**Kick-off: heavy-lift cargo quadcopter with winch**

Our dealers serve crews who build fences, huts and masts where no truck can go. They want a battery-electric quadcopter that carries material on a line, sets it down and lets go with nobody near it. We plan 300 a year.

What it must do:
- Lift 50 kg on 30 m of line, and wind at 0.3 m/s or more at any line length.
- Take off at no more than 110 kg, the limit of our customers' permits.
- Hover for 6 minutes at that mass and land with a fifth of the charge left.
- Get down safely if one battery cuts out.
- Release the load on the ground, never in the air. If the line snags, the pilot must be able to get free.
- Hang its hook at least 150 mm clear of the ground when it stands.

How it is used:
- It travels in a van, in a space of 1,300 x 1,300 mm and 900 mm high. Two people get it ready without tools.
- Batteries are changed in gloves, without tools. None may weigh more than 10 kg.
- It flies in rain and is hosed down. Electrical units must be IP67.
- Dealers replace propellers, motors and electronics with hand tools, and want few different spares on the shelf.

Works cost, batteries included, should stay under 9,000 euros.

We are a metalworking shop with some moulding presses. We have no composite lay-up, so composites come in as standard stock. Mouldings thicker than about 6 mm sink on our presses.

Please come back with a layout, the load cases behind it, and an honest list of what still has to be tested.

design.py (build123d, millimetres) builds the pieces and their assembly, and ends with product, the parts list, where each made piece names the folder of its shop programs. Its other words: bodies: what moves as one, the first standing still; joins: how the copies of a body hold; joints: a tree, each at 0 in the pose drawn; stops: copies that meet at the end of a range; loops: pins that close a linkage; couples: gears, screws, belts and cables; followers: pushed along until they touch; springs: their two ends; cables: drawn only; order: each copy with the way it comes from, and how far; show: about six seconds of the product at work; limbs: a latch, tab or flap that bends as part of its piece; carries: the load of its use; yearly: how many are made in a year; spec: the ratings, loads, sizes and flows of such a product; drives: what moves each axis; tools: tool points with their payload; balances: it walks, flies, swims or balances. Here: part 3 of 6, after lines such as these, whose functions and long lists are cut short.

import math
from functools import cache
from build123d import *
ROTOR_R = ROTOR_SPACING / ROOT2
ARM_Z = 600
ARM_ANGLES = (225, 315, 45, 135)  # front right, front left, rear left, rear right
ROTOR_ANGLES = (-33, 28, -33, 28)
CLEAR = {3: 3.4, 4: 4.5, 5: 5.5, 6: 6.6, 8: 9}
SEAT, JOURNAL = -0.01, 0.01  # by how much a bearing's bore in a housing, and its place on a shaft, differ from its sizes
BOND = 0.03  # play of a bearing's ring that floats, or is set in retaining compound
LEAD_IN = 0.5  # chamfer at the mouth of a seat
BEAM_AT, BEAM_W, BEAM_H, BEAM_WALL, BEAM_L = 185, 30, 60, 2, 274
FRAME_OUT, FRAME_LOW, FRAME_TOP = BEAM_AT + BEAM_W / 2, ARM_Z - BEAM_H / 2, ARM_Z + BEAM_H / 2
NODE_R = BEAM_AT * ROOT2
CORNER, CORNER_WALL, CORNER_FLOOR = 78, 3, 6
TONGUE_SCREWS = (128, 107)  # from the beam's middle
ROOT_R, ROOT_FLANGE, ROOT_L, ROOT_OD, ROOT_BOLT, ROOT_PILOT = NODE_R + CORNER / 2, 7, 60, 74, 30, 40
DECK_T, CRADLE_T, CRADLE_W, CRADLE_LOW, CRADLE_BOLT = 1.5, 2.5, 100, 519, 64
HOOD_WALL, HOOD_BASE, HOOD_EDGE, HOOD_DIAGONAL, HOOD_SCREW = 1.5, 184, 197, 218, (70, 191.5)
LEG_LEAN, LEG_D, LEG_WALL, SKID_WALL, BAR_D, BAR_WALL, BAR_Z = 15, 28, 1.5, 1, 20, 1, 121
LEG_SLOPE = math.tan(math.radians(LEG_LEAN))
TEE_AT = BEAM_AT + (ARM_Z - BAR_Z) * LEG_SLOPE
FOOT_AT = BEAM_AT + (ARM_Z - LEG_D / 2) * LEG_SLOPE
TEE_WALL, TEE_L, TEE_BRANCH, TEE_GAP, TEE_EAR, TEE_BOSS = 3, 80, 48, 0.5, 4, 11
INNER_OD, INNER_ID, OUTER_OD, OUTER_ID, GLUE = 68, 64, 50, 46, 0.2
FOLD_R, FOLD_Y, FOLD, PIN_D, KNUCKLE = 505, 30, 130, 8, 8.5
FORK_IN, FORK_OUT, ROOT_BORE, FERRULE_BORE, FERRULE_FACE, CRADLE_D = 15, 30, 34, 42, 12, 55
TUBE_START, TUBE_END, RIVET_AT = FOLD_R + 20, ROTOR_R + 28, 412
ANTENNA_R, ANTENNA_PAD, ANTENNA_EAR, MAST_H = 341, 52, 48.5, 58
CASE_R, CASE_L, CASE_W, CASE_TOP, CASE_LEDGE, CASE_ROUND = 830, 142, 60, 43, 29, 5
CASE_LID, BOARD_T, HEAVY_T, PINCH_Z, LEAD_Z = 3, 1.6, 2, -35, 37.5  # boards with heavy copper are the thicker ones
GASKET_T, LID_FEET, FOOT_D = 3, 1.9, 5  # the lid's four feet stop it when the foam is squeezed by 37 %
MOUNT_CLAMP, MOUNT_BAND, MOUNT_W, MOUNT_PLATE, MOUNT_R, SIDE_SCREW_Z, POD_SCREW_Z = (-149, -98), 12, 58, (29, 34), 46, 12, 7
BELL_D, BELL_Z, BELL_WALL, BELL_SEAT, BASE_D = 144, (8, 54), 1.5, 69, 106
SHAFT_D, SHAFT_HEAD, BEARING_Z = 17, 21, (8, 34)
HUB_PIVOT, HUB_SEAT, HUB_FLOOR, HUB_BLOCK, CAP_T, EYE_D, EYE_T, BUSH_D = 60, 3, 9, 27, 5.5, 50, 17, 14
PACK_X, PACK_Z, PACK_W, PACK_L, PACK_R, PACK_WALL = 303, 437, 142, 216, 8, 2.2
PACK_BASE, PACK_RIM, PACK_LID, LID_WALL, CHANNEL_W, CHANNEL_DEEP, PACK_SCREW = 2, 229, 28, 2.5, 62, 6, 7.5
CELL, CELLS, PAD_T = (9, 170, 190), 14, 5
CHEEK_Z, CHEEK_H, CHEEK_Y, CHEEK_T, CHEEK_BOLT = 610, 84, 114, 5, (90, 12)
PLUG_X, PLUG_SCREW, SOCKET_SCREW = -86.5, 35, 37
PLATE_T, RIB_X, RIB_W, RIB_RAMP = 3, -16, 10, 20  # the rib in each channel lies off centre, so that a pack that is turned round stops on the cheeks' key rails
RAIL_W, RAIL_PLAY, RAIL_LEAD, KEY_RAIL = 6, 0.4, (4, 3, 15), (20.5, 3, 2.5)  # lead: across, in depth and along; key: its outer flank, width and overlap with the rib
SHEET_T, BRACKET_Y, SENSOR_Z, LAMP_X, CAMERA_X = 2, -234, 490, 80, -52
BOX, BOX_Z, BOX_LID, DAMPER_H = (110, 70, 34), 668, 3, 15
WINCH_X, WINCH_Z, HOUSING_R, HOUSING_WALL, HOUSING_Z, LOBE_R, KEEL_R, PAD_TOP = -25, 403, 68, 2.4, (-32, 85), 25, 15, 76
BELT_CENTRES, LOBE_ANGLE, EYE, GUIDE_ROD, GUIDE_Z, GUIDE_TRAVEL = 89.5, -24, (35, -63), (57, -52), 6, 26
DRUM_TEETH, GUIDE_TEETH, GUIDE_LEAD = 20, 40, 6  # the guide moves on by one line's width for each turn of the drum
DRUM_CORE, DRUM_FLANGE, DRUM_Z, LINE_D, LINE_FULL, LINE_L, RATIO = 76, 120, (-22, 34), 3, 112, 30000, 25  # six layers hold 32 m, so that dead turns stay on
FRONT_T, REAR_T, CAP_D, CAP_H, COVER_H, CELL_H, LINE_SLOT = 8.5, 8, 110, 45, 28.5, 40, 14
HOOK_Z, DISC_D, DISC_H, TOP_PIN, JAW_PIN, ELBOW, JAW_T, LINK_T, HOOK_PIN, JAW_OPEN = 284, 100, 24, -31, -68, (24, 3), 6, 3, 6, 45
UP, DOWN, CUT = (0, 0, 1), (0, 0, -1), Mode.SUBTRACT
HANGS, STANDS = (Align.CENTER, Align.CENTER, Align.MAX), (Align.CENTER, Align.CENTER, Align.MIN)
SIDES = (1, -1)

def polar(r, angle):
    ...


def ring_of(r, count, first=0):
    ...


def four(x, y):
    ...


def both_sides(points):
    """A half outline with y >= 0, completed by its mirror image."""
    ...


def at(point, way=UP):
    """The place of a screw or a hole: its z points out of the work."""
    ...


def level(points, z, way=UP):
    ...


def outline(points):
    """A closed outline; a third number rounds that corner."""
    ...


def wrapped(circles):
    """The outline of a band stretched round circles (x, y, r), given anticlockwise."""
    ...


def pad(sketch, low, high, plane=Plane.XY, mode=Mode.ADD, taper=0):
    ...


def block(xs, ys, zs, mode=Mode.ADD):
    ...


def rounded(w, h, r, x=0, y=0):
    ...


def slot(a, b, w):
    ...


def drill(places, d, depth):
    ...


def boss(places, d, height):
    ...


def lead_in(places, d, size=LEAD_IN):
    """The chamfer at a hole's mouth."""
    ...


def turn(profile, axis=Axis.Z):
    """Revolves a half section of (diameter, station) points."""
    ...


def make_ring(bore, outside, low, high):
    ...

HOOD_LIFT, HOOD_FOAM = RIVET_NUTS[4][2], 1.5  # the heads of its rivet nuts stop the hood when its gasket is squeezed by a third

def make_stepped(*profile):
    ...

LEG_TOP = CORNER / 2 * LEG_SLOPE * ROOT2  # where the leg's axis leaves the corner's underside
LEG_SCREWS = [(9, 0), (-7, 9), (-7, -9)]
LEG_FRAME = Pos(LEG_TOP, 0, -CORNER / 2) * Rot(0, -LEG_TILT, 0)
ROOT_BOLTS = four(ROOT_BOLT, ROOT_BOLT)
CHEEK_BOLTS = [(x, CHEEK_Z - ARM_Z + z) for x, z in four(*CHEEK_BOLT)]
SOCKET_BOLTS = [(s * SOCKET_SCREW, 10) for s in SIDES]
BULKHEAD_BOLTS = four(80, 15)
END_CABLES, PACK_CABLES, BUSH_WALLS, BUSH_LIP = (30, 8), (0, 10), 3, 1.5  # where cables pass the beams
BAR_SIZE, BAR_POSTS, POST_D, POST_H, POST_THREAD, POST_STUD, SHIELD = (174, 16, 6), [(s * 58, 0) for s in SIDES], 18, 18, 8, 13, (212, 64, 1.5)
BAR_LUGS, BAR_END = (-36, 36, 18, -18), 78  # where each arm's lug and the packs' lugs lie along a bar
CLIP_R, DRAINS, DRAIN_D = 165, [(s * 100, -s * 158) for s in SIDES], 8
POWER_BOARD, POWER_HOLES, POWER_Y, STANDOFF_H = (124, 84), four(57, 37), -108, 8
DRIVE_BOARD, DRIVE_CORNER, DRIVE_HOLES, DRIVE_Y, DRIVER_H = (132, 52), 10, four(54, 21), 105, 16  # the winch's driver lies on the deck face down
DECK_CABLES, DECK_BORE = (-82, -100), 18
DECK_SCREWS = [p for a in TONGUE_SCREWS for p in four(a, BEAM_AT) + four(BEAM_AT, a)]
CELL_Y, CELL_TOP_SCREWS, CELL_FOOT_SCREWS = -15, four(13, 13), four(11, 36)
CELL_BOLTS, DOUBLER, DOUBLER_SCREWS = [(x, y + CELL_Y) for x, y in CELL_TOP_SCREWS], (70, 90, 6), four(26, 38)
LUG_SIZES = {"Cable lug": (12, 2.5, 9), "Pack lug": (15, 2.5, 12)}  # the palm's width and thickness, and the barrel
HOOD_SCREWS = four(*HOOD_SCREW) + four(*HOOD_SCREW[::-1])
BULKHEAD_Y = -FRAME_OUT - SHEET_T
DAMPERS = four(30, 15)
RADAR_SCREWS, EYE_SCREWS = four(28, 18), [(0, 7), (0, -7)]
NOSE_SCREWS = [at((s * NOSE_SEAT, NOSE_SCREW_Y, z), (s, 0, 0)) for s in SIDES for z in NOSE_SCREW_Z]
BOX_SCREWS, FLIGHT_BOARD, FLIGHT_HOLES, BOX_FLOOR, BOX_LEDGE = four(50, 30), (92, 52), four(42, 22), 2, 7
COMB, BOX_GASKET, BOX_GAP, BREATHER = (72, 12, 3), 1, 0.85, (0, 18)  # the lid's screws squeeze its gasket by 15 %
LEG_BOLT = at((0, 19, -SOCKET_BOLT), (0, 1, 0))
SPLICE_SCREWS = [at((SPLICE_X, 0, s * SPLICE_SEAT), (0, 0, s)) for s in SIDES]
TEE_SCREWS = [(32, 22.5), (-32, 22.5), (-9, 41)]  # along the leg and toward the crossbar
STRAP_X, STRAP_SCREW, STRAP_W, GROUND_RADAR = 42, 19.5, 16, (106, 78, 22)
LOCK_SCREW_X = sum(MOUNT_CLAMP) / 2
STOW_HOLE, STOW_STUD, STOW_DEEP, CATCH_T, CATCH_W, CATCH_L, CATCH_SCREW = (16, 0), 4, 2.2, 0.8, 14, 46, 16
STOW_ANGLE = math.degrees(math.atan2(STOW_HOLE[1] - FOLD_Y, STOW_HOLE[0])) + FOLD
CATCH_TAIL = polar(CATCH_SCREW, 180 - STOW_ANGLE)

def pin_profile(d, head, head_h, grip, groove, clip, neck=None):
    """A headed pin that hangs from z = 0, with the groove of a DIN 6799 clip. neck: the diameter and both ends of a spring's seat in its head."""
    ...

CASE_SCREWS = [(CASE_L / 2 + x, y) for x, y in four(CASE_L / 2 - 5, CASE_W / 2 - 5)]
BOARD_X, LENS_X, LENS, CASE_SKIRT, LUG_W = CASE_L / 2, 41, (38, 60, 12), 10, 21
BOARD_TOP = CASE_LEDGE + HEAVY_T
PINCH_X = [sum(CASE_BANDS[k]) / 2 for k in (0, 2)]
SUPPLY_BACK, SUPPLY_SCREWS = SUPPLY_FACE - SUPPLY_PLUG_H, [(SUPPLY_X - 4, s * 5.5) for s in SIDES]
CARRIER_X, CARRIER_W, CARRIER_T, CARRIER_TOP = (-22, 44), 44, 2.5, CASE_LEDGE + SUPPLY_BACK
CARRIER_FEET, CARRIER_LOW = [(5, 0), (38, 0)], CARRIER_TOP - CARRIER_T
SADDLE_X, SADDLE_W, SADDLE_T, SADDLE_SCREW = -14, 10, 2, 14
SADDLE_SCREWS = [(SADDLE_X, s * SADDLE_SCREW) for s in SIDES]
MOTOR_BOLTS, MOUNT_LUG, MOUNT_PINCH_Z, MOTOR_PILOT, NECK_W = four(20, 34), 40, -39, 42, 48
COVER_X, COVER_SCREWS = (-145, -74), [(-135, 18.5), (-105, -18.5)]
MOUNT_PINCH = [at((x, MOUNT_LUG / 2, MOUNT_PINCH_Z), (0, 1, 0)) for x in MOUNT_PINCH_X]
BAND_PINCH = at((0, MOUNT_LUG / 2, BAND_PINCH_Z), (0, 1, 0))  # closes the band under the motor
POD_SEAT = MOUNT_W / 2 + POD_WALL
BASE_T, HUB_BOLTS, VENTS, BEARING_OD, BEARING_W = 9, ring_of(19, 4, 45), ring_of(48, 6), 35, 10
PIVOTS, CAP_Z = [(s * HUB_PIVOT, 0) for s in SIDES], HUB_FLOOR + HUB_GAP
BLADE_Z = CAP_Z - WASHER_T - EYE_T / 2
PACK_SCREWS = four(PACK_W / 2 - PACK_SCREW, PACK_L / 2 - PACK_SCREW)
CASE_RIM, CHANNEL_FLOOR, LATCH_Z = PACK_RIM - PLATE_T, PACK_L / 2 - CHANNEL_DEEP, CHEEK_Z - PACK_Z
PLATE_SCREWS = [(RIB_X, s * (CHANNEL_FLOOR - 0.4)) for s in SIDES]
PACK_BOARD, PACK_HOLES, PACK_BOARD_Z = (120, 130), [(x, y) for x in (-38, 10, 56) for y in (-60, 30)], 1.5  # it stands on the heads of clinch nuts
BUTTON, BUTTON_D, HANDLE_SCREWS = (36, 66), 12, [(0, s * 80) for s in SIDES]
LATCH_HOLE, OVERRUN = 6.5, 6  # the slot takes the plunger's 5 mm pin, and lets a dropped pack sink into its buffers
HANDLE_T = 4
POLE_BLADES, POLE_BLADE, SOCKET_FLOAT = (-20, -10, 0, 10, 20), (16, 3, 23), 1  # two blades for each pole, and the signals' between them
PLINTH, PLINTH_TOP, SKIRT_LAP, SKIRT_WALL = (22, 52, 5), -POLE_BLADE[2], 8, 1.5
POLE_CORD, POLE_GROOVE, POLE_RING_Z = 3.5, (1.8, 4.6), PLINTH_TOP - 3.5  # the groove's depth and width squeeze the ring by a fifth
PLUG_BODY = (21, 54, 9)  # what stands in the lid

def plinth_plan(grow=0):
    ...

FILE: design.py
def make_pack_plug():
    """Its contacts float in funnelled slots, further than the pack can move on its rails."""
    mouth, roof = PLINTH_TOP - SKIRT_LAP, PLINTH_TOP + OVERRUN + 1
    with BuildPart() as plug:
        pad(outline(both_sides([(-PLUG_X - PACK_W / 2 - 0.1, 44), (-13.5, 44, 5)])), -4, 0)
        pad(rounded(*PLUG_BODY[:2], 2), 0, PLUG_BODY[2])
        pad(plinth_plan(SOCKET_FLOAT + SKIRT_WALL), mouth, -4)
        pad(plinth_plan(SOCKET_FLOAT), mouth, roof, mode=CUT)
        pad(plinth_plan(SOCKET_FLOAT + 0.8), mouth, mouth + 2, mode=CUT, taper=22)
        for y in POLE_BLADES:
            size = [side + 2 * SOCKET_FLOAT for side in POLE_BLADE[:2]]
            pad(rounded(*size, 0.5, 0, y), roof, OVERRUN + 1, mode=CUT)
            pad(rounded(size[0] + 2, size[1] + 2, 1.5, 0, y), roof, roof + 1, mode=CUT, taper=45)
        drill(level([(0, s * PLUG_SCREW) for s in SIDES], 0), 3.2, 4)
    return plug.part


def make_pack_socket():
    """In the plug's frame."""
    back, bolts, shoulder = FRAME_OUT - PACK_X - PLUG_X, ARM_Z - PACK_Z - PACK_RIM, PLINTH_TOP - SKIRT_LAP - OVERRUN - 2
    groove = [POLE_RING_Z - POLE_GROOVE[1] / 2, POLE_RING_Z + POLE_GROOVE[1] / 2]
    with BuildPart() as socket:
        with Locations(*level([(0, y) for y in POLE_BLADES], 0)):
            Box(*POLE_BLADE, align=HANGS)
        chamfer(socket.edges().group_by(Axis.Z)[-1], 1)
        pad(plinth_plan(), shoulder, groove[0])
        pad(plinth_plan(-POLE_GROOVE[0]), *groove)
        pad(plinth_plan(), groove[1], PLINTH_TOP)
        block((back, 12), (-27, 27), (bolts - 8, shoulder))
        block((back, back + 5), (-45, 45), (bolts - 8, shoulder))
        drill([at((back + 5, y, bolts + z), (1, 0, 0)) for y, z in SOCKET_BOLTS], CLEAR[5], 5)
    return socket.part


def make_pole_ring():
    """Drawn as it lies in its groove, before the skirt squeezes it."""
    middle = POLE_CORD / 2 - POLE_GROOVE[0]
    with BuildPart() as ring:
        with BuildSketch(Plane((PLINTH[0] / 2 + middle, 0, 0), z_dir=(0, 1, 0))):
            Circle(POLE_CORD / 2)
        sweep(path=plinth_plan(middle).wire())
    return ring.part


CHEEK_MID, PLUNGER_GAP = PACK_X - FRAME_OUT, 7
RAIL_X, RAIL_TIP = CHANNEL_W / 2 - RAIL_PLAY, CHANNEL_FLOOR + RAIL_PLAY


def cheek_section():
    out, end = CHEEK_Y + CHEEK_T, CHEEK_MID + RAIL_X + 3
    rails = [(RAIL_X, RAIL_W, RAIL_TIP), (*KEY_RAIL[:2], PACK_L / 2 - KEY_RAIL[2]), (RAIL_W - RAIL_X, RAIL_W, RAIL_TIP)]
    points = [(CHEEK_MID + p[0], *p[1:]) for x, w, tip in rails for p in ((x, CHEEK_Y), (x, tip, 1), (x - w, tip, 1), (x - w, CHEEK_Y))]
    return outline([(0, 80), (0, out, 2), (end, out, 3), (end, CHEEK_Y), *points, (CHEEK_T, CHEEK_Y, 8), (CHEEK_T, 80, 1)])


def make_cheek(latch):
    """Guides and carries a pack; x = 0 is the beam's face. The rails taper at both ends, for a cheek serves either way up."""
    out, (across, deep, along) = CHEEK_Y + CHEEK_T, RAIL_LEAD
    with BuildPart() as cheek:
        pad(cheek_section(), -CHEEK_H / 2, CHEEK_H / 2)
        for i, j in four(1, 1):
            x, end, start = CHEEK_MID + i * RAIL_X, j * CHEEK_H / 2, j * (CHEEK_H / 2 - along)
            pad(outline([(x, start), (x - i * across, end), (x, end)]), -CHEEK_Y, -RAIL_TIP, Plane.XZ, CUT)
            pad(outline([(RAIL_TIP, start), (RAIL_TIP + deep, end), (RAIL_TIP, end)]), *sorted((x, x - i * RAIL_W)), Plane.YZ, CUT)
        drill([at((CHEEK_T, CHEEK_BOLT[0], s * CHEEK_BOLT[1]), (1, 0, 0)) for s in SIDES], CLEAR[6], CHEEK_T)
        pad(rounded(26, 50, 5.5, 38), -out, -CHEEK_Y, Plane.XZ, CUT)
        if latch:
            drill([at((CHEEK_MID + RIB_X, out, 0), (0, 1, 0))], 10, CHEEK_T)
        else:
            pad(rounded(34, 52, 5.5, CHEEK_MID), -out, -CHEEK_Y, Plane.XZ, CUT)
    return cheek.part


def make_plunger_body():
    with BuildPart() as body:
        with BuildSketch():
            RegularPolygon(6.5, 6, major_radius=False)
        extrude(amount=6)
        boss([at((0, 0, -17))], 10, 17)
        drill([at((0, 0, 6))], 5.05, 23)
    return body.part


# ---------------------------------------------------------------- winch
ROTOR_SEAT, ROTOR_JOURNAL, STUB_SEAT, STUB_JOURNAL, DRUM_SEAT, CAN_JOURNAL = 24 + BOND, 12 + JOURNAL, 28 + BOND, 15 - BOND, 65 + BOND, 50 - BOND
END_ROOM, REDUCER_PILOT = 0.3, (26, 3)  # the reducer's flange locates the drum; both its bearings, and the rotor's rear one, have this room endwise
LOBE = polar(BELT_CENTRES, LOBE_ANGLE)
PORTS = [*[polar(HOUSING_R - 1.5, a) for a in (115, 175, 235)], (80, 5), (61, -69.5)]
DOWEL_PORTS, DOWEL, DOWEL_DEEP = PORTS[::4], (6, 7), 4  # hollow dowels round two of the screws centre each plate
FRONT_Z, REAR_Z = HOUSING_Z[1] + FRONT_T, HOUSING_Z[0] - REAR_T
CAN_SCREWS, BRAKE_SCREWS, CAP_SCREWS, REDUCER_SCREWS, DRUM_SCREWS = ring_of(50, 4, 45), ring_of(32.5, 3, 30), ring_of(58.5, 6, 25), ring_of(18, 4, 45), ring_of(15, 4)
CAN_Z, WINCH_STACK, LEADS_Z, LEADS_ANGLE, LEADS_HOLE = HOUSING_Z[1] + 1.5, (59.5, 72.5), 74, 98, 14
LEADS_ENTRY = at((*polar(HOUSING_R - 0.2, LEADS_ANGLE), LEADS_Z), (*polar(1, LEADS_ANGLE), 0))
KEEL_ANGLE = math.degrees(math.atan2(EYE[1], EYE[0]) - math.acos((HOUSING_R - KEEL_R) / math.hypot(*EYE)))  # of the flat between barrel and keel
# The brake's room is shut by a gasket, which the cap's screws squeeze by 15 %. Its cable hangs in a loop, and enters from below through a sealing grommet
CAP_GASKET, CAP_GAP, CAP_WALL_T, CAP_FLANGE, GROMMET_HOLE, BRAKE_ANGLE, BRAKE_LEAD_Z, ENCODER_HOLE = 1, 0.85, 2.5, 3, 6, -50, 22, (0, 30)
CAP_ENTRY = at((*polar(CAP_D / 2 - 0.35, BRAKE_ANGLE), BRAKE_LEAD_Z), (*polar(1, BRAKE_ANGLE), 0))
CELL_FEET = [(x - WINCH_X, -y - CELL_Y) for x, y in CELL_FOOT_SCREWS]


def teardrop(inset=0):
    return wrapped([(0, 0, HOUSING_R - inset), (*EYE, KEEL_R - inset), (*LOBE, LOBE_R - inset)])


@cache
def winch_plan():
    with BuildSketch() as plan:
        add(teardrop())
        with Locations(*PORTS):
            Circle(4.5)
        fillet([v for v in plan.vertices() if any(abs(math.dist((v.X, v.Y), p) - 4.5) < 0.01 and abs(v.Y - p[1]) > 1e-6 for p in PORTS)], 6.5)
    return plan.sketch


def winch_room(inset):
    with BuildSketch() as room:
        add(teardrop(inset))
        with Locations(*PORTS):
            Circle(4.5, mode=CUT)
    return room.sketch


def housing_section():
    with BuildSketch() as section:
        add(winch_plan())
        add(rounded(40, 40, 2, -WINCH_X, PAD_TOP - 20))
        add(winch_room(HOUSING_WALL), mode=CUT)
    return section.sketch


def make_winch_housing():
    with BuildPart() as housing:
        pad(housing_section(), *HOUSING_Z)
        drill(level(PORTS, HOUSING_Z[1]) + level(PORTS, HOUSING_Z[0], DOWN), 4, 16)
        drill(level(DOWEL_PORTS, HOUSING_Z[1]) + level(DOWEL_PORTS, HOUSING_Z[0], DOWN), DOWEL[0], DOWEL_DEEP)
        drill([at((x, PAD_TOP, z), (0, 1, 0)) for x, z in CELL_FEET], 6, 28)
        drill([LEADS_ENTRY * Pos(0, 0, 1)], LEADS_HOLE, 6)
        pad(slot((EYE[0], GUIDE_Z - GUIDE_TRAVEL), (EYE[0], GUIDE_Z + GUIDE_TRAVEL), LINE_SLOT), 68, 90, Plane.XZ, CUT)  # the line's slot
    return housing.part


def make_front_plate():
    low = HOUSING_Z[1]
    with BuildPart() as plate:
        pad(winch_plan(), low, FRONT_Z)
        for d, depth in ((110, CAN_Z - low), (ROTOR_SEAT, CAN_Z + 6 - low), (20, FRONT_T)):
            drill([at((0, 0, low), DOWN)], d, depth)
        drill(level([LOBE], FRONT_Z), 12, FRONT_T)
        lead_in([at((0, 0, CAN_Z), DOWN)], ROTOR_SEAT)
        drill(level([GUIDE_ROD], low, DOWN), 8, 6.5)
        drill(level(DOWEL_PORTS, low, DOWN), DOWEL[0], DOWEL_DEEP)
        for points, d in ((PORTS, CLEAR[4]), (CAN_SCREWS, 4), (CAP_SCREWS + BRAKE_SCREWS, 3)):
            drill(level(points, FRONT_Z), d, FRONT_T)
    return plate.part


def make_rear_plate():
    top = HOUSING_Z[0]
    with BuildPart() as plate:
        pad(winch_plan(), REAR_Z, top)
        for points, d, depth in (([(0, 0)], STUB_SEAT, 7 + END_ROOM), ([(0, 0)], 24, REAR_T), ([LOBE], 12, REAR_T), ([GUIDE_ROD], 8, 6), (PORTS, CLEAR[4], REAR_T), (DOWEL_PORTS, DOWEL[0], DOWEL_DEEP),
                                 (ring_of(40, 4, 70), 40, REAR_T)):
            drill(level(points, top), d, depth)
        lead_in([at((0, 0, top))], STUB_SEAT)
    return plate.part


def cover_cup(inset):
    """The rear cover's outside or the room in it, with draft, round the screws' posts."""
    low = REAR_Z - COVER_H + inset
    with BuildPart() as cup:
        add(Solid.make_loft([(Plane.XY.offset(z) * teardrop(inset + (REAR_Z - z) / 60)).wire() for z in (REAR_Z, low)], ruled=True))
        with Locations(*level(PORTS, low)):
            Cone(4.8 if inset else 4.1, 4.5, REAR_Z - low, align=STANDS, mode=CUT if inset else Mode.ADD)
    return cup.part

def cover_body():
    with BuildPart() as body:
        add(cover_cup(0))
        with Locations(*level(PORTS, REAR_Z - COVER_H)):
            Cone(2.5, 2.2, COVER_H, align=STANDS, mode=CUT)
        drill(level([ENCODER_HOLE], REAR_Z - COVER_H, DOWN), GROMMET_HOLE, CAP_WALL_T)
    return body.part


def make_rear_cover():
    with BuildPart() as cover:
        add(cover_body())
        add(cover_cup(CAP_WALL_T), mode=CUT)
    return cover.part


def cap_body():
    with BuildPart() as body:
        turn([(0, CAP_H), (CAP_D - 1.5, CAP_H, 3), (CAP_D, CAP_FLANGE), (CAP_D + 14, CAP_FLANGE), (CAP_D + 14, 0), (0, 0)])
        drill(level(CAP_SCREWS, CAP_FLANGE), CLEAR[3], CAP_FLANGE)
    return body.part


def make_front_cap(drilled=True):
    with BuildPart() as cap:
        add(cap_body())
        Cone(CAP_D / 2 - CAP_WALL_T, CAP_D / 2 - CAP_WALL_T - 0.75, CAP_H - CAP_WALL_T, align=STANDS, mode=CUT)
        if drilled:
            drill([CAP_ENTRY * Pos(0, 0, 0.5)], GROMMET_HOLE, 5)
    return cap.part


def make_cap_gasket():
    with BuildPart() as gasket:
        add(make_ring(CAP_D - 2 * CAP_WALL_T, CAP_D + 14, 0, CAP_GASKET))
        drill(level(CAP_SCREWS, CAP_GASKET), CLEAR[3], CAP_GASKET)
    return gasket.part


CAN = [(20, 25.2 + REDUCER_PILOT[1]), (REDUCER_PILOT[0], 25.2 + REDUCER_PILOT[1]), (REDUCER_PILOT[0], 25 + LEAD_IN), (REDUCER_PILOT[0] + 2 * LEAD_IN, 25),
       (49, 25), (CAN_JOURNAL, 25.5), (CAN_JOURNAL, DRUM_Z[1] + 3), (54, DRUM_Z[1] + 3), (54, 45), (91, 45), (91, CAN_Z - 6), (109.94, CAN_Z - 6), (109.94, CAN_Z), (86, CAN_Z), (85.06, CAN_Z - 0.5), (85.06, WINCH_STACK[0]),
       (82, WINCH_STACK[0]), (82, 51), (ROTOR_SEAT + 2 * LEAD_IN, 51), (ROTOR_SEAT, 51 - LEAD_IN), (ROTOR_SEAT, 45 - END_ROOM), (20, 45 - END_ROOM)]
CAN_LEADS, CAN_HOLE = 76, 7.5  # the motor's cable
CAN_ENTRY = at((*polar(45.5, LEADS_ANGLE), CAN_LEADS), (*polar(1, LEADS_ANGLE), 0))


def make_motor_can():
    with BuildPart() as can:
        turn(CAN)
        drill(level(CAN_SCREWS, CAN_Z), CLEAR[4], 6)
        drill(level(REDUCER_SCREWS, 51), CLEAR[4], 26)
        drill([CAN_ENTRY * Pos(0, 0, 0.5)], CAN_HOLE, 5)
    return can.part


WINCH_SHAFT = [(0, 11), (7, 11), (7.98, 11.5), (7.98, 26), (11, 26), (11, 44.5), (ROTOR_JOURNAL, 45), (ROTOR_JOURNAL, 51), (15, 51), (15, WINCH_STACK[0] - 3), (15.05, WINCH_STACK[0] - 2), (15.05, WINCH_STACK[1] + 2),
               (18, WINCH_STACK[1] + 2), (18, CAN_Z - 3), (15, CAN_Z), (ROTOR_JOURNAL, CAN_Z), (ROTOR_JOURNAL, CAN_Z + 6), (9.98, CAN_Z + 6), (9.98, 114.5), (9, 115), (0, 115)]
BRAKE_KEY, BRAKE_D, BRAKE_H = (102, 109), 71, 19


def make_winch_shaft():
    with BuildPart() as shaft:
        turn(WINCH_SHAFT)
        block((-5, 5), (3, 5), (11, 25), CUT)  # the flat that drives the reducer
        pad(slot((0, BRAKE_KEY[0]), (0, BRAKE_KEY[1]), 3), -6, -3.2, Plane.XZ, CUT)
    return shaft.part


def make_key():
    with BuildPart() as key:
        pad(slot((0, BRAKE_KEY[0]), (0, BRAKE_KEY[1]), 3), -6.2, -3.2, Plane.XZ)
    return key.part


ROTOR_HUB = [(15, WINCH_STACK[0] - 2), (50, WINCH_STACK[0] - 2), (50.95, WINCH_STACK[0] - 1.5), (50.95, WINCH_STACK[1] + 2), (15, WINCH_STACK[1] + 2)]
DRUM_WEB, STUB_END = DRUM_Z[0] - 3, REAR_Z - 21
DRUM = [(0, STUB_END + 2), (4.1, STUB_END + 2), (4.1, STUB_END), (5.6, STUB_END), (5.98, STUB_END + 0.2), (5.98, REAR_Z - 0.8), (14, REAR_Z - 0.8), (STUB_JOURNAL, REAR_Z - 0.3), (STUB_JOURNAL, HOUSING_Z[0]), (18.6, HOUSING_Z[0]), (18.6, DRUM_WEB),
        (DRUM_FLANGE, DRUM_WEB), (DRUM_FLANGE, DRUM_Z[0]), (DRUM_CORE, DRUM_Z[0]), (DRUM_CORE, DRUM_Z[1]), (DRUM_FLANGE, DRUM_Z[1]), (DRUM_FLANGE, DRUM_Z[1] + 3), (66, DRUM_Z[1] + 3), (DRUM_SEAT, DRUM_Z[1] + 2.5),
        (DRUM_SEAT, DRUM_Z[1] - 4 - END_ROOM), (62, DRUM_Z[1] - 4 - END_ROOM), (62, DRUM_WEB + 5), (0, DRUM_WEB + 5)]


def make_drum():
    with BuildPart() as drum:
        turn(DRUM)
        drill(level(DRUM_SCREWS, DRUM_WEB, DOWN), CLEAR[5], 5)
        drill(level([polar(DRUM_CORE / 2 + 4, a) for a in (40, 55)], DRUM_WEB, DOWN), 4.2, 3)  # the line's end is tied through these
    return drum.part


def make_reducer_case():
    with BuildPart() as case:
        pilot, top = REDUCER_PILOT[0] - 0.02, 25 + REDUCER_PILOT[1]
        turn([(44, -17), (60, -17), (60, 25), (pilot, 25), (pilot, top - LEAD_IN), (pilot - 2 * LEAD_IN, top), (18, top), (18, -6), (44, -6)])
        drill(level(REDUCER_SCREWS, 25), 4, 11)
    return case.part


def make_reducer_output():
    with BuildPart() as flange:
        boss([at((0, 0, DRUM_WEB + 5))], 43.9, 13.9)
        drill(level(DRUM_SCREWS, DRUM_WEB + 5, DOWN), 5, 10)
    return flange.part


def make_reducer_input():
    with BuildPart() as pinion:
        turn([(0, -5.9), (17.9, -5.9), (17.9, 24.5), (8, 24.5), (8, 10), (0, 10)])
        block((-3, 3), (3.02, 5), (10, 24.5))
    return pinion.part


def make_winch_stator():
    low, high = WINCH_STACK
    with BuildPart() as stator:
        turn([(63, low), (65.6, low), (65.6, low - 5.5), (80.6, low - 5.5), (80.6, low), (85, low), (85, high), (80.6, high), (80.6, high + 5.5), (65.6, high + 5.5), (65.6, high), (63, high)])
        for z in (low - 5.5, high + 5.5):
            with Locations((0, 0, z)):
                with PolarLocations(36.5, 18):
                    Box(10, 1.1, 8, mode=CUT)  # between the coils
    return stator.part


def make_brake_body():
    with BuildPart() as body:
        turn([(22, 0), (BRAKE_D, 0), (BRAKE_D, 2.5), (22, 2.5)])
        turn([(22, 5), (BRAKE_D, 5), (BRAKE_D, BRAKE_H), (22, BRAKE_H)])
        boss(level(BRAKE_SCREWS, 2.5), 5.5, 2.5)
        drill(level(BRAKE_SCREWS, BRAKE_H), CLEAR[3], BRAKE_H)
    return body.part


def make_brake_disc():
    with BuildPart() as disc:
        turn([(10, 2.5), (58, 2.5), (58, 5), (20, 5), (20, BRAKE_H), (10, BRAKE_H)])
        block((-1.5, 1.5), (0, 6.4), (0, BRAKE_H), CUT)
    return disc.part


PULLEY_SIZES = {DRUM_TEETH: (18.34, 6, 14, 23, 3), GUIDE_TEETH: (37.44, 10, 28, 42, 5)}  # HTD 3M: over the teeth, bore, hub, flanges, set screw


def make_pulley(teeth):
    outside, bore, hub, flange, screw = PULLEY_SIZES[teeth]
    with BuildPart() as pulley:
        turn([(bore, 0), (hub, 0), (hub, 7.5), (flange, 7.5), (flange, 8.7), (outside, 8.7), (outside, 19), (flange, 19), (flange, 20.2), (bore, 20.2)])
        drill([at((*p, 19)) for p in ring_of(outside / 2 - 0.35, teeth)], 1.85, 10.3)
        drill([at((hub / 2, 0, 3.75), (1, 0, 0))], screw, hub / 2)
    return pulley.part


def make_set_screw(d, length):
    return make_stepped((0, -length), (0.7 * d, -length), (d, 0.16 * d - length), (d, 0), (0.52 * d, 0), (0.52 * d, -0.5 * d), (0, -0.5 * d))


def make_belt():
    small, large = (PULLEY_SIZES[teeth][0] / 2 for teeth in (DRUM_TEETH, GUIDE_TEETH))
    with BuildPart() as belt:
        pad(wrapped([(0, 0, small + 1.18), (*LOBE, large + 1.18)]), 9.35, 18.35)
        pad(wrapped([(0, 0, small), (*LOBE, large)]), 9.35, 18.35, mode=CUT)
    return belt.part


def make_guide_screw():
    """Its crossed grooves, which turn the nut back at each end, are left plain."""
    rear, front = HOUSING_Z[0] + 1.25, HOUSING_Z[1] - 1.25  # half a millimetre of end play between the bushes' flanges
    return make_stepped((0, STUB_END), (9.96, STUB_END), (9.96, rear), (12, rear), (12, front), (9.96, front), (9.96, FRONT_Z), (0, FRONT_Z))


GUIDE_BAR = [(0, HOUSING_Z[0] - 5.5), (7, HOUSING_Z[0] - 5.5), (7.98, HOUSING_Z[0] - 5), (7.98, HOUSING_Z[1] + 5), (7, HOUSING_Z[1] + 5.5), (0, HOUSING_Z[1] + 5.5)]
SLIDER_T, EYE_LOW, EYE_HEAD = 16, EYE[1] - 8, 10
# The cutter's lead leaves the slider through a groove. It is a retractile cord round the guide bar, which keeps it off the drum, and is tied to the bar's front end
LEAD_GROOVE, CURL_R, CURL_PITCH, CURL_TURNS, TIE_Z = (3, 9), 7.5, 2.8, (6, 2), 72
EYE_MOUTH, BUMPER_Y = EYE_LOW - EYE_HEAD, EYE_LOW - EYE_HEAD - 4
# The eye's flared head stands out through the housing's slot, so that a swinging line runs on ceramic only
CERAMIC_EYE = [(LINE_SLOT - 1, -EYE_HEAD), (LINE_SLOT - 1, 0), (9.94, 0), (9.94, 18), (7.5, 18), (4.5, 14), (4.5, -EYE_HEAD, 4)]


def make_hook_bumper():
    """The hook's top stop: it stands beyond the eye and the switch."""
    low, high = HOUSING_Z[0] + 1, GUIDE_Z + GUIDE_TRAVEL + 19
    with BuildPart() as bumper:
        pad(rounded(38, high - low, 3, EYE[0], (low + high) / 2), -EYE[1], -BUMPER_Y, Plane.XZ)
        pad(slot((EYE[0], low), (EYE[0], GUIDE_Z + GUIDE_TRAVEL), 24), -EYE[1], -BUMPER_Y, Plane.XZ, CUT)
        pad(winch_plan(), *HOUSING_Z, mode=CUT)
    return bumper.part


def make_slider():
    with BuildPart() as slider:
        pad(wrapped([(EYE[0] - 6, EYE_LOW + 1, 1), (EYE[0] + 7, EYE[1], 8), (*LOBE, 14), (EYE[0] - 4, EYE[1] + 2, 3)]), -SLIDER_T / 2, SLIDER_T / 2)
        drill(level([LOBE], SLIDER_T / 2), 20, SLIDER_T)
        drill(level([GUIDE_ROD], SLIDER_T / 2), 8.2, SLIDER_T)
        drill([at((EYE[0], EYE_LOW, 0), (0, -1, 0))], 10, 25)
        block((EYE[0] - LEAD_GROOVE[0] / 2, EYE[0] + LEAD_GROOVE[0] / 2), (EYE_LOW, EYE_LOW + LEAD_GROOVE[1]), (0, SLIDER_T / 2), CUT)
    return slider.part


def make_load_cell():
    with BuildPart() as cell:
        pad(rounded(40, 88, 5), 0, 10)
        turn([(0, 10), (34, 10), (34, 24), (50, 24), (50, CELL_H), (0, CELL_H)])
        drill(level(CELL_FOOT_SCREWS, 10), CLEAR[6], 10)
        drill(level(CELL_TOP_SCREWS, CELL_H), 6, 14)
    return cell.part


# ---------------------------------------------------------------- hook; the jaws swing in x and z
STEM_T, STEM_D, STEM_THREAD, STEM_TIP = 6, 26, 12, -8.5
LINE_WAY, EYE_SLOT, EYE_W = 7, (TOP_PIN - 5, -DISC_H - 2.5), 4  # the line's spliced eye goes down the stem and round the top pin
JAW_Y, LINK_Y = STEM_T / 2 + 0.2, STEM_T / 2 + JAW_T + 0.4
LINK_L = math.hypot(ELBOW[0], TOP_PIN - JAW_PIN - ELBOW[1])
JAW_SHUT = 3  # a load shuts each jaw so much further than the latch does


def pin_rise(angle):
    """How far the jaw pin rises when each jaw opens by an angle."""
    tail = Vector(ELBOW).rotate(Axis.Z, -angle)
    return TOP_PIN - JAW_PIN - tail.Y - math.sqrt(LINK_L**2 - tail.X**2)


HOOK_STROKE = (pin_rise(-JAW_SHUT), pin_rise(JAW_OPEN))
DISC = [(LINE_WAY + 2, 0), (DISC_D, 0, 11), (DISC_D, -DISC_H, 9), (STEM_THREAD, -DISC_H), (STEM_THREAD, -2.5), (LINE_WAY + 2, -2.5)]
STEM_END = JAW_PIN - 8.5  # level with the loaded jaws' throat
STEM = [(0, STEM_END), (STEM_D, STEM_END), (STEM_D, -DISC_H), (9.5, -DISC_H), (9.5, 3 - DISC_H), (STEM_THREAD, 3 - DISC_H), (STEM_THREAD, STEM_TIP - 1.2), (9.6, STEM_TIP),
        (LINE_WAY, STEM_TIP), (LINE_WAY, TOP_PIN + 2), (0, TOP_PIN + 2)]


def make_hook_stem():
    with BuildPart() as stem:
        turn(STEM)
        for s in SIDES:
            block((-20, 20), (s * (LINK_Y - 0.2), s * 20), (-90, -DISC_H), CUT)
            block((-20, 20), (s * STEM_T / 2, s * 20), (-90, TOP_PIN - 5), CUT)
        pad(slot(*[(0, z) for z in EYE_SLOT], EYE_W), -STEM_D, STEM_D, Plane.YZ, CUT)
        drill([at((0, 20, TOP_PIN), (0, 1, 0))], HOOK_PIN, 40)
        pad(slot(*[(0, JAW_PIN + rise) for rise in HOOK_STROKE], HOOK_PIN + 0.1), -10, 10, Plane.XZ, CUT)
    return stem.part


def make_jaw():
    """The claw lies on -x and the tail on +x, so that a pull on the tail shuts it."""
    with BuildPart() as jaw:
        with BuildSketch() as plan:
            add(wrapped([(0, 0, 8), (*ELBOW, 6.5)]))
            with BuildLine():
                ThreePointArc((0, 8), (-31, -20), (-8, -47.5))
                ThreePointArc((-8, -47.5), (2, -47), (10, -42.5))
                Line((10, -42.5), (7, -37))
                ThreePointArc((7, -37), (-22, -23), (0, -7))
                Line((0, -7), (0, 8))
            make_face()
        extrude(amount=JAW_T)
        drill(level([(0, 0), ELBOW], JAW_T), HOOK_PIN, JAW_T)
    return jaw.part


def make_link():
    with BuildPart() as link:
        pad(slot((0, 0), (LINK_L, 0), 11), 0, LINK_T)
        drill(level([(0, 0), (LINK_L, 0)], LINK_T), HOOK_PIN, LINK_T)
    return link.part


# Latch, spring and damper lie behind the jaws. The spring draws the jaw pin up to open them. The latch, set by a thumb, props that pin down, so that the hook hangs shut
# and keeps a sling while the load stands on the ground. When the load lifts, the pin sinks out of the latch's notch and the latch falls aside: the hook is armed.
# The damper then lets the claws part only after two seconds of slack line, so that they open when the load has landed and not when it bounces
SPRING_Y, SPRING_D, SPRING_WIRE, SPRING_NECK, PIN_HEAD = 22, 8, 0.7, 3, 9
SPRING_L, STRUT_Y = TOP_PIN - JAW_PIN - SPRING_NECK, LINK_Y + LINK_T + 0.2
STRUT_LIP, STRUT_SPREAD, STRUT_PAD, STRUT_HANGS = 2.6, 60, (29.5, 6.5), 32  # the pad's distance from the pivot and its radius; the angle at which the free latch hangs
DASHPOT_Y, DASHPOT_D, DASHPOT_L, DASHPOT_ROD, DASHPOT_STROKE = 33, 8, 42, 3, (-1.5, 16.5)
HOOK_HEADS = {"Top pin": STRUT_Y + LINK_T, "Jaw pin": JAW_Y + JAW_T}  # from the hook's middle
HOOK_GRIPS = {"Top pin": HOOK_HEADS["Top pin"] + LINK_Y + LINK_T + 0.2, "Jaw pin": 2 * HOOK_HEADS["Jaw pin"] + 0.2, "Elbow pin": JAW_T + LINK_T + 0.4}
PIN_DROP = TOP_PIN - JAW_PIN - HOOK_STROKE[0]
STRUT_END = STRUT_SPREAD - math.degrees(math.acos((STRUT_PAD[0]**2 + PIN_DROP**2 - (STRUT_PAD[1] + PIN_HEAD / 2)**2) / (2 * STRUT_PAD[0] * PIN_DROP)))  # where the pad meets the jaw pin


def hook_pin(name):
    grip = HOOK_GRIPS[name]
    if name == "Elbow pin":
        return pin_profile(HOOK_PIN - 0.05, PIN_HEAD, 2, grip, 4, 0.7)
    middle, half = SPRING_Y - HOOK_HEADS[name], SPRING_D / 2 + 0.5
    end = DASHPOT_Y + 3 - HOOK_HEADS[name] if name == "Jaw pin" else middle + half + 1.5
    return pin_profile(HOOK_PIN - 0.05, PIN_HEAD, end, grip, 4, 0.7, (SPRING_NECK, middle - half, middle + half))


def make_hook_latch():
    """Its origin is the top pin. One leg is the prop; the other is its weight and the thumb's pad. Free, it straddles the jaw pin's way."""
    pin, weight = JAW_PIN - TOP_PIN, polar(STRUT_PAD[0], STRUT_SPREAD - 90)
    with BuildPart() as latch:
        with BuildSketch():
            Circle(5.5)
            add(outline([(STRUT_LIP, 0), (STRUT_LIP, pin), (-2, pin), (-2, pin - 2.5), (-7.5, pin - 2.5, 2), (-7.5, pin + 4, 3), (-3.5, pin + 11, 5), (-3.5, 0)]))
            add(slot((0, 0), weight, 6))
            with Locations(weight):
                Circle(STRUT_PAD[1])
            add(slot((0, pin - 0.05), (0, pin - PIN_HEAD), PIN_HEAD + 0.1), mode=CUT)
            Circle(HOOK_PIN / 2 + 0.05, mode=CUT)
        extrude(amount=LINK_T)
    return latch.part


def make_hook_disc():
    """It is screwed on until the damper's hole stands over the jaw pin, and bonded so."""
    with BuildPart() as disc:
        turn(DISC)
        drill([at((0, -DASHPOT_Y, 0))], DASHPOT_D, DISC_H)
    return disc.part


def make_hook_damper(rod):
    foot, inside = JAW_PIN + PIN_HEAD / 2, 4 - DASHPOT_L
    if rod:
        return make_stepped((0, foot), (6, foot, 0.5), (6, foot + 4), (DASHPOT_ROD, foot + 4), (DASHPOT_ROD, inside), (0, inside))
    top = inside + DASHPOT_STROKE[1]
    return make_stepped((0, 0), (DASHPOT_D - 0.05, 0), (DASHPOT_D - 0.05, -DASHPOT_L, 0.5), (DASHPOT_ROD + 0.05, -DASHPOT_L), (DASHPOT_ROD + 0.05, top), (0, top))


# ---------------------------------------------------------------- where everything stands
def each(frames, *places):
    return [frame * place for frame in frames for place in places]


def behind(places, grip):
    """The nuts of these bolts."""
    return each(places, Pos(0, 0, -grip) * Rot(180, 0, 0))


HOME = [Location()]
ARMS = [Pos(0, 0, ARM_Z) * Rot(0, 0, a) for a in ARM_ANGLES]
CORNERS, ROOTS, FOLDS, CASES, MOUNTS = (each(ARMS, Pos(r, 0, 0)) for r in (NODE_R, ROOT_R, FOLD_R, CASE_R, ROTOR_R))
MOTORS = each(MOUNTS, Pos(0, 0, MOUNT_PLATE[1]))
HUBS = [Pos(*motor.position) * Pos(0, 0, BELL_SEAT) * Rot(0, 0, a) for motor, a in zip(MOTORS, ROTOR_ANGLES)]
BELLS = each(HUBS, Pos(0, 0, -BELL_SEAT))
BLADES = each(HUBS, *[Rot(0, 0, a) * Pos(HUB_PIVOT, 0, BLADE_Z) for a in (0, 180)])
LIDS = each(CASES, Pos(0, 0, CASE_TOP + LID_FEET))
SIDE_BEAMS, END_BEAMS = ([Rot(0, 0, a) * Pos(0, BEAM_AT, ARM_Z) for a in angles] for angles in ((90, -90), (180, 0)))
LEGS = each(CORNERS, LEG_FRAME)
QUARTERS = [(-1, -1), (1, -1), (1, 1), (-1, 1)]
TEES = [Location(Plane((i * TEE_AT, j * TEE_AT, BAR_Z), up := Vector(-i * LEG_SLOPE, -j * LEG_SLOPE, 1), up.cross(Vector(-i, 0, 0)))) for i, j in QUARTERS]
SKIDS = [Rot(0, 0, a) * Pos(0, -FOOT_AT, LEG_D / 2) * Rot(90 - LEG_LEAN, 0, 0) for a in (-90, 90)]
CATCHES = each(FOLDS, Pos(0, FOLD_Y, FORK_OUT) * Rot(0, 0, STOW_ANGLE))
ANTENNAS = each(ARMS[:2], Pos(ANTENNA_R, 0, 0))
ANTENNA_HALVES = each(ANTENNAS, Location(), Rot(180, 0, 0))
STRAPS = [Pos(s * STRAP_X, -TEE_AT, BAR_Z) for s in SIDES]
BEHIND_LEG = LEGS[1] * Rot(0, 0, -45)
LEG_TIES, BAR_TIES = (-88, -235, -382), (240, 90)  # they hold the ground radar's cable behind the front left leg and the crossbar
NOSE_BOLTS = [at((x, BULKHEAD_Y - SHEET_T * (z < 0), ARM_Z + z), (0, -1, 0)) for x, z in BULKHEAD_BOLTS]
FORWARD = Rot(90, 0, 0)
PACK_BUSHES, END_BUSHES = (each(beams, Pos(x, -BEAM_W / 2, z) * FORWARD) for beams, (x, z) in ((SIDE_BEAMS, PACK_CABLES), (END_BEAMS, END_CABLES)))
*PACK_SEALS, NOSE_SEAL, REAR_SEAL = each(PACK_BUSHES + END_BUSHES, Pos(0, 0, BUSH_LIP))
ROOT_GROMMETS = each(ROOTS, Location(Plane.YZ.offset(-3)))
DECK_SEAL = Pos(*DECK_CABLES, FRAME_LOW + 2)
AVIONICS = Pos(0, BULKHEAD_Y - DAMPER_H, BOX_Z) * FORWARD
SENSORS = {x: Pos(x, BRACKET_Y, SENSOR_Z) * FORWARD for x in (-LAMP_X, CAMERA_X, 0, LAMP_X)}
REAR_CAMERA = Pos(0, FRAME_OUT, ARM_Z + 8) * Rot(-90, 0, 0)
PACKS = [Rot(0, 0, a) * Pos(PACK_X, 0, PACK_Z) for a in (180, 0)]
PACK_LIDS = each(PACKS, Pos(0, 0, PACK_RIM))
PLUGS = each(PACK_LIDS, Pos(PLUG_X, 0, 0))
PACK_CORNERS = [Pos(i * PACK_W / 2, j * PACK_L / 2, 0) * Rot(0, 0, a) for (i, j), a in zip(QUARTERS, (180, 270, 0, 90))]
FLANKS = each(PACKS, Pos(-CHEEK_MID, 0, LATCH_Z))
FLIP = Rot(180, 0, 0)
CHEEKS, LATCH_CHEEKS = [FLANKS[0], FLANKS[1] * FLIP], [FLANKS[0] * FLIP, FLANKS[1]]
PLUNGERS = each(LATCH_CHEEKS, at((CHEEK_MID + RIB_X, CHEEK_Y + CHEEK_T + PLUNGER_GAP, 0), (0, 1, 0)))
CHEEK_SCREWS = each(SIDE_BEAMS, *[at((x, BEAM_W / 2 + CHEEK_T, z), (0, 1, 0)) for x, z in CHEEK_BOLTS])
SOCKET_SCREWS = each(SIDE_BEAMS, *[at((x, BEAM_W / 2 + 5, z), (0, 1, 0)) for x, z in SOCKET_BOLTS])
CELL_X = [(k - (CELLS - 1) / 2) * CELL[0] for k in range(CELLS)]
CELL_Z, STACK_W = PACK_BASE + PAD_T, CELLS * CELL[0]
# The foam pads round the cells are drawn as squeezed.
SIDE_PAD, END_PAD = (PACK_W / 2 - PACK_WALL - STACK_W / 2, *CELL[1:]), (40, CHANNEL_FLOOR - PACK_WALL - CELL[1] / 2, 140)
TOP_PAD = (100, 18, CASE_RIM - CELL_Z - CELL[2])
BAR_TOPS = [FRAME_LOW + POST_H + BAR_SIZE[2] + k * (POST_H + SHIELD[2] + BAR_SIZE[2]) for k in range(2)]  # plus and minus
COVER_TOP = BAR_TOPS[1] + POST_H + SHIELD[2]
LUGS = [Pos(x, 0, z) * Rot(0, 0, a) for z in BAR_TOPS for x, a in [*zip(BAR_LUGS, ARM_ANGLES), (0, -90)]]
PACK_LUGS = [Pos(x, 0, z) * Rot(0, 0, a) for z in BAR_TOPS for x, a in ((-BAR_END, 180), (BAR_END, 0))]
POWER = Pos(0, POWER_Y, FRAME_LOW - DECK_T + STANDOFF_H)
DRIVER = Pos(0, DRIVE_Y, FRAME_LOW - DECK_T + DRIVER_H + HEAVY_T) * FLIP
DRIVE_BOARDS = each(CASES, Pos(BOARD_X, 0, CASE_LEDGE)) + [DRIVER]
PACK_BOARDS = each(PACK_LIDS, Pos(0, 0, PACK_BOARD_Z))
BOX_LID_Z = BOX[2] + BOX_GAP
WINCH = Pos(WINCH_X, 0, WINCH_Z) * FORWARD
FRONT_CAP = WINCH * Pos(0, 0, FRONT_Z + CAP_GAP)
LOAD_CELL = Pos(0, CELL_Y, CRADLE_LOW - CELL_H)
SLIDER = WINCH * Pos(0, 0, GUIDE_Z)
PULLEYS = each([WINCH], Pos(0, 0, STUB_END), Pos(*LOBE, STUB_END))
HOOK = Pos(WINCH_X + EYE[0], -GUIDE_Z, HOOK_Z) * Rot(0, 0, 180)
HALVES = each([HOOK], Rot(0, 0, 0), Rot(0, 0, 180))
LINK_ANGLE = -math.degrees(math.acos(ELBOW[0] / LINK_L))
HOOK_PIN_AT = {**{name: [HOOK * at((0, -HOOK_HEADS[name], z), (0, -1, 0))] for name, z in (("Top pin", TOP_PIN), ("Jaw pin", JAW_PIN))},
               "Elbow pin": each(HALVES, at((ELBOW[0], -JAW_Y, JAW_PIN + ELBOW[1]), (0, 1, 0)))}

SCREWS = {
    "Tongue screw": ("ISO7380 M5x10", each(SIDE_BEAMS + END_BEAMS, *level([(s * TONGUE_SCREWS[0], 0) for s in SIDES], BEAM_H / 2))),
    "Deck screw": ("ISO7380 M5x12", level(DECK_SCREWS, FRAME_LOW - DECK_T, DOWN)),
    "Root bolt": ("ISO4762 M6x20", each(ROOTS, *[at((ROOT_FLANGE, y, z), (1, 0, 0)) for y, z in ROOT_BOLTS])),
    "Leg socket screw": ("ISO4762 M5x16", each(CORNERS, *level([(LEG_TOP + x, y) for x, y in LEG_SCREWS], CORNER_FLOOR - CORNER / 2))),
    "Leg bolt": ("ISO4762 M5x40", each(LEGS, LEG_BOLT)),
    "Tee screw": ("TAPPING 4.2x16", each(TEES, *level(TEE_SCREWS, TEE_GAP + TEE_EAR))),
    "Splice screw": ("ISO7380 M4x12", each(TEES, *SPLICE_SCREWS)),
    "Strap screw": ("ISO4762 M4x10", each(STRAPS, *level([(0, s * STRAP_SCREW) for s in SIDES], 3.5 - BAR_D / 2))),
    "Cradle bolt": ("ISO4762 M6x20", level(four(BEAM_AT, CRADLE_BOLT), FRAME_LOW - DECK_T - CRADLE_T, DOWN)),
    "Load cell top bolt": ("ISO4762 M6x20", level(CELL_BOLTS, CRADLE_LOW + CRADLE_T + DOUBLER[2])),
    "Doubler screw": ("ISO7380 M5x10", level(DOUBLER_SCREWS, CRADLE_LOW, DOWN)),
    "Load cell foot bolt": ("ISO4762 M6x20", each([LOAD_CELL], *level(CELL_FOOT_SCREWS, 10))),
    "Cheek bolt": ("ISO4762 M6x45", CHEEK_SCREWS),
    "Socket bolt": ("ISO7380 M5x45", SOCKET_SCREWS),
    "Bulkhead bolt": ("ISO7380 M5x45", NOSE_BOLTS),
    "Hood screw": ("ISO7380 M4x12", level(HOOD_SCREWS, FRAME_TOP + HOOD_LIFT + HOOD_WALL)),
    "Nose screw": ("ISO7380 M4x8", NOSE_SCREWS),
    "Post screw": ("ISO7380 M6x8", level(BAR_POSTS, FRAME_LOW - DECK_T, DOWN)),
    "Busbar screw": ("ISO7380 M6x8", level(BAR_POSTS, COVER_TOP)),
    "Lug screw": ("ISO7380 M6x8", each(LUGS, Pos(0, 0, LUG_SIZES["Cable lug"][1])) + each(PACK_LUGS, Pos(0, 0, LUG_SIZES["Pack lug"][1]))),
    "Deck board screw": ("ISO7380 M3x6", each([POWER], *level(POWER_HOLES, BOARD_T)) + each([DRIVER], *level(DRIVE_HOLES, 0, DOWN))),
    "Damper screw": ("ISO7380 M4x6", each([AVIONICS], *level(DAMPERS, -DAMPER_H - SHEET_T, DOWN), *level(DAMPERS, BOX_FLOOR))),
    "Flight board screw": ("ISO7380 M3x6", each([AVIONICS], *level(FLIGHT_HOLES, BOX_LEDGE + BOARD_T))),
    "Avionics lid screw": ("ISO7380 M3x10", each([AVIONICS], *level(BOX_SCREWS, BOX_LID_Z + BOX_LID))),
    "Sensor screw": ("ISO7380 M3x8", [place * p for x, place in SENSORS.items() for p in level(EYE_SCREWS if x else RADAR_SCREWS, -SHEET_T, DOWN)]),
    "Antenna bolt": ("ISO4762 M4x12", each(ANTENNA_HALVES, Pos(0, ANTENNA_EAR, 6.5))),
    "Ferrule screw": ("ISO7380 M4x6", each(ARMS, Pos(RIVET_AT, 0, INNER_OD / 2))),
    "Catch screw": ("ISO7380 M4x8", each(CATCHES, Pos(*CATCH_TAIL, CATCH_T))),

    "Case pinch screw": ("ISO4762 M4x20", each(CASES, *[at((x, LUG_W / 2, PINCH_Z), (0, 1, 0)) for x in PINCH_X])),
    "Controller board screw": ("ISO7380 M3x6", each(CASES, *level([(BOARD_X + x, y) for x, y in DRIVE_HOLES], BOARD_TOP))),
    "Carrier screw": ("TAPPING 4.2x16", each(CASES, *level(CARRIER_FEET, -OUTER_OD / 2, DOWN))),
    "Saddle screw": ("TAPPING 2.9x9.5", each(CASES, *level(SADDLE_SCREWS, CARRIER_TOP + SADDLE_T))),
    "Supply plug screw": ("ISO7380 M3x8", each(DRIVE_BOARDS[:4], *level(SUPPLY_SCREWS, SUPPLY_BACK - CARRIER_T, DOWN))),
    "Controller lid screw": ("ISO7380 M3x10", each(LIDS, *level(CASE_SCREWS, CASE_LID))),
    "Mount pinch screw": ("ISO4762 M5x40", each(MOUNTS, *MOUNT_PINCH)),
    "Band pinch screw": ("ISO4762 M4x40", each(MOUNTS, BAND_PINCH)),
    "Mount lock screw": ("ISO7380 M4x12", each(MOUNTS, *[at((LOCK_SCREW_X, s * MOUNT_W / 2, SIDE_SCREW_Z), (0, s, 0)) for s in SIDES])),
    "Motor bolt": ("ISO4762 M6x14", each(MOUNTS, *level(MOTOR_BOLTS, MOUNT_PLATE[0], DOWN))),
    "Lead cover screw": ("ISO7380 M3x8", each(MOTORS, *level(COVER_SCREWS, 2))),
    "Pod screw": ("ISO7380 M4x6", each(MOUNTS, *[at((0, s * POD_SEAT, POD_SCREW_Z), (0, s, 0)) for s in SIDES])),
    "Retainer screw": ("ISO7380 M8x16", each(BELLS, at((0, 0, BEARING_Z[0] - 4), DOWN))),
    "Hub bolt": ("ISO4762 M6x50", each(HUBS, *level(HUB_BOLTS, CAP_Z + CAP_T))),
    "Blade bolt": ("ISO7380 M8x45", each(HUBS, *level(PIVOTS, CAP_Z + CAP_T))),
    "Pack screw": ("ISO7380 M4x16", each(PACKS, *level(PACK_SCREWS, 0, DOWN), *level(PACK_SCREWS, PACK_RIM + 3))),
    "Heat plate screw": ("ISO7380 M4x16", each(PACK_LIDS, *level(PLATE_SCREWS, 0))),
    "Pack board screw": ("ISO7380 M3x6", each(PACK_BOARDS, *level(PACK_HOLES, HEAVY_T))),
    "Handle screw": ("TAPPING 4.2x13", each(PACK_LIDS, *level(HANDLE_SCREWS, PACK_LID + HANDLE_T))),
    "Plug screw": ("TAPPING 2.9x13", each(PLUGS, *level([(0, s * PLUG_SCREW) for s in SIDES], -4, DOWN))),
    "Reducer screw": ("ISO4762 M4x35", each([WINCH], *level(REDUCER_SCREWS, 51))),
    "Can screw": ("ISO4762 M4x12", each([WINCH], *level(CAN_SCREWS, CAN_Z - 6, DOWN))),
    "Brake screw": ("ISO4762 M3x25", each([WINCH], *level(BRAKE_SCREWS, FRONT_Z + BRAKE_H))),
    "Cap screw": ("ISO7380 M3x10", each([WINCH], *level(CAP_SCREWS, FRONT_Z + CAP_GAP + CAP_FLANGE))),
    "Drum screw": ("ISO4762 M5x12", each([WINCH], *level(DRUM_SCREWS, DRUM_WEB, DOWN))),
    "Front plate screw": ("ISO7380 M4x20", each([WINCH], *level(PORTS, FRONT_Z))),
    "Rear cover screw": ("ISO4762 M4x50", each([WINCH], *level(PORTS, REAR_Z - COVER_H, DOWN))),
    "Drum set screw": ("ISO4026 M3x4", [PULLEYS[0] * at((6.99, 0, 3.75), (1, 0, 0))]),
    "Guide set screw": ("ISO4026 M5x8", [PULLEYS[1] * at((12.98, 0, 3.75), (1, 0, 0))]),
}
BOUGHT_NUTS = {
    "Cheek nut": (6, behind(CHEEK_SCREWS, CHEEK_T + BEAM_W)),
    "Socket nut": (5, behind(SOCKET_SCREWS, 5 + BEAM_W)),
    "Bulkhead nut": (5, [at((x, BEAM_W - FRAME_OUT, ARM_Z + z), (0, 1, 0)) for x, z in BULKHEAD_BOLTS]),
    "Blade nut": (8, each(HUBS, *level(PIVOTS, HUB_SEAT, DOWN))),
}
PLACES = {
    "Corner": CORNERS, "Corner plug": each(CORNERS, Pos(0, 0, CORNER / 2)), "Side beam": SIDE_BEAMS, "End beam": END_BEAMS[:1], "Rear beam": END_BEAMS[1:], "Root socket": ROOTS,
    "Deck": [Pos(0, 0, FRAME_LOW)], "Drain valve": level(DRAINS, FRAME_LOW),
    "Cheek sleeve": BOUGHT_NUTS["Cheek nut"][1], "Beam sleeve": BOUGHT_NUTS["Socket nut"][1] + BOUGHT_NUTS["Bulkhead nut"][1],
    "Rivet nut": level(four(BEAM_AT, CRADLE_BOLT), FRAME_LOW, DOWN), "Cradle": HOME, "Hood": [Pos(0, 0, HOOD_LIFT)], "Deck grommet": [Pos(*DECK_CABLES, FRAME_LOW)],
    "Hood nut": each(SIDE_BEAMS + END_BEAMS, *level([(s * HOOD_SCREW[0], HOOD_SCREW[1] - BEAM_AT) for s in SIDES], BEAM_H / 2)),
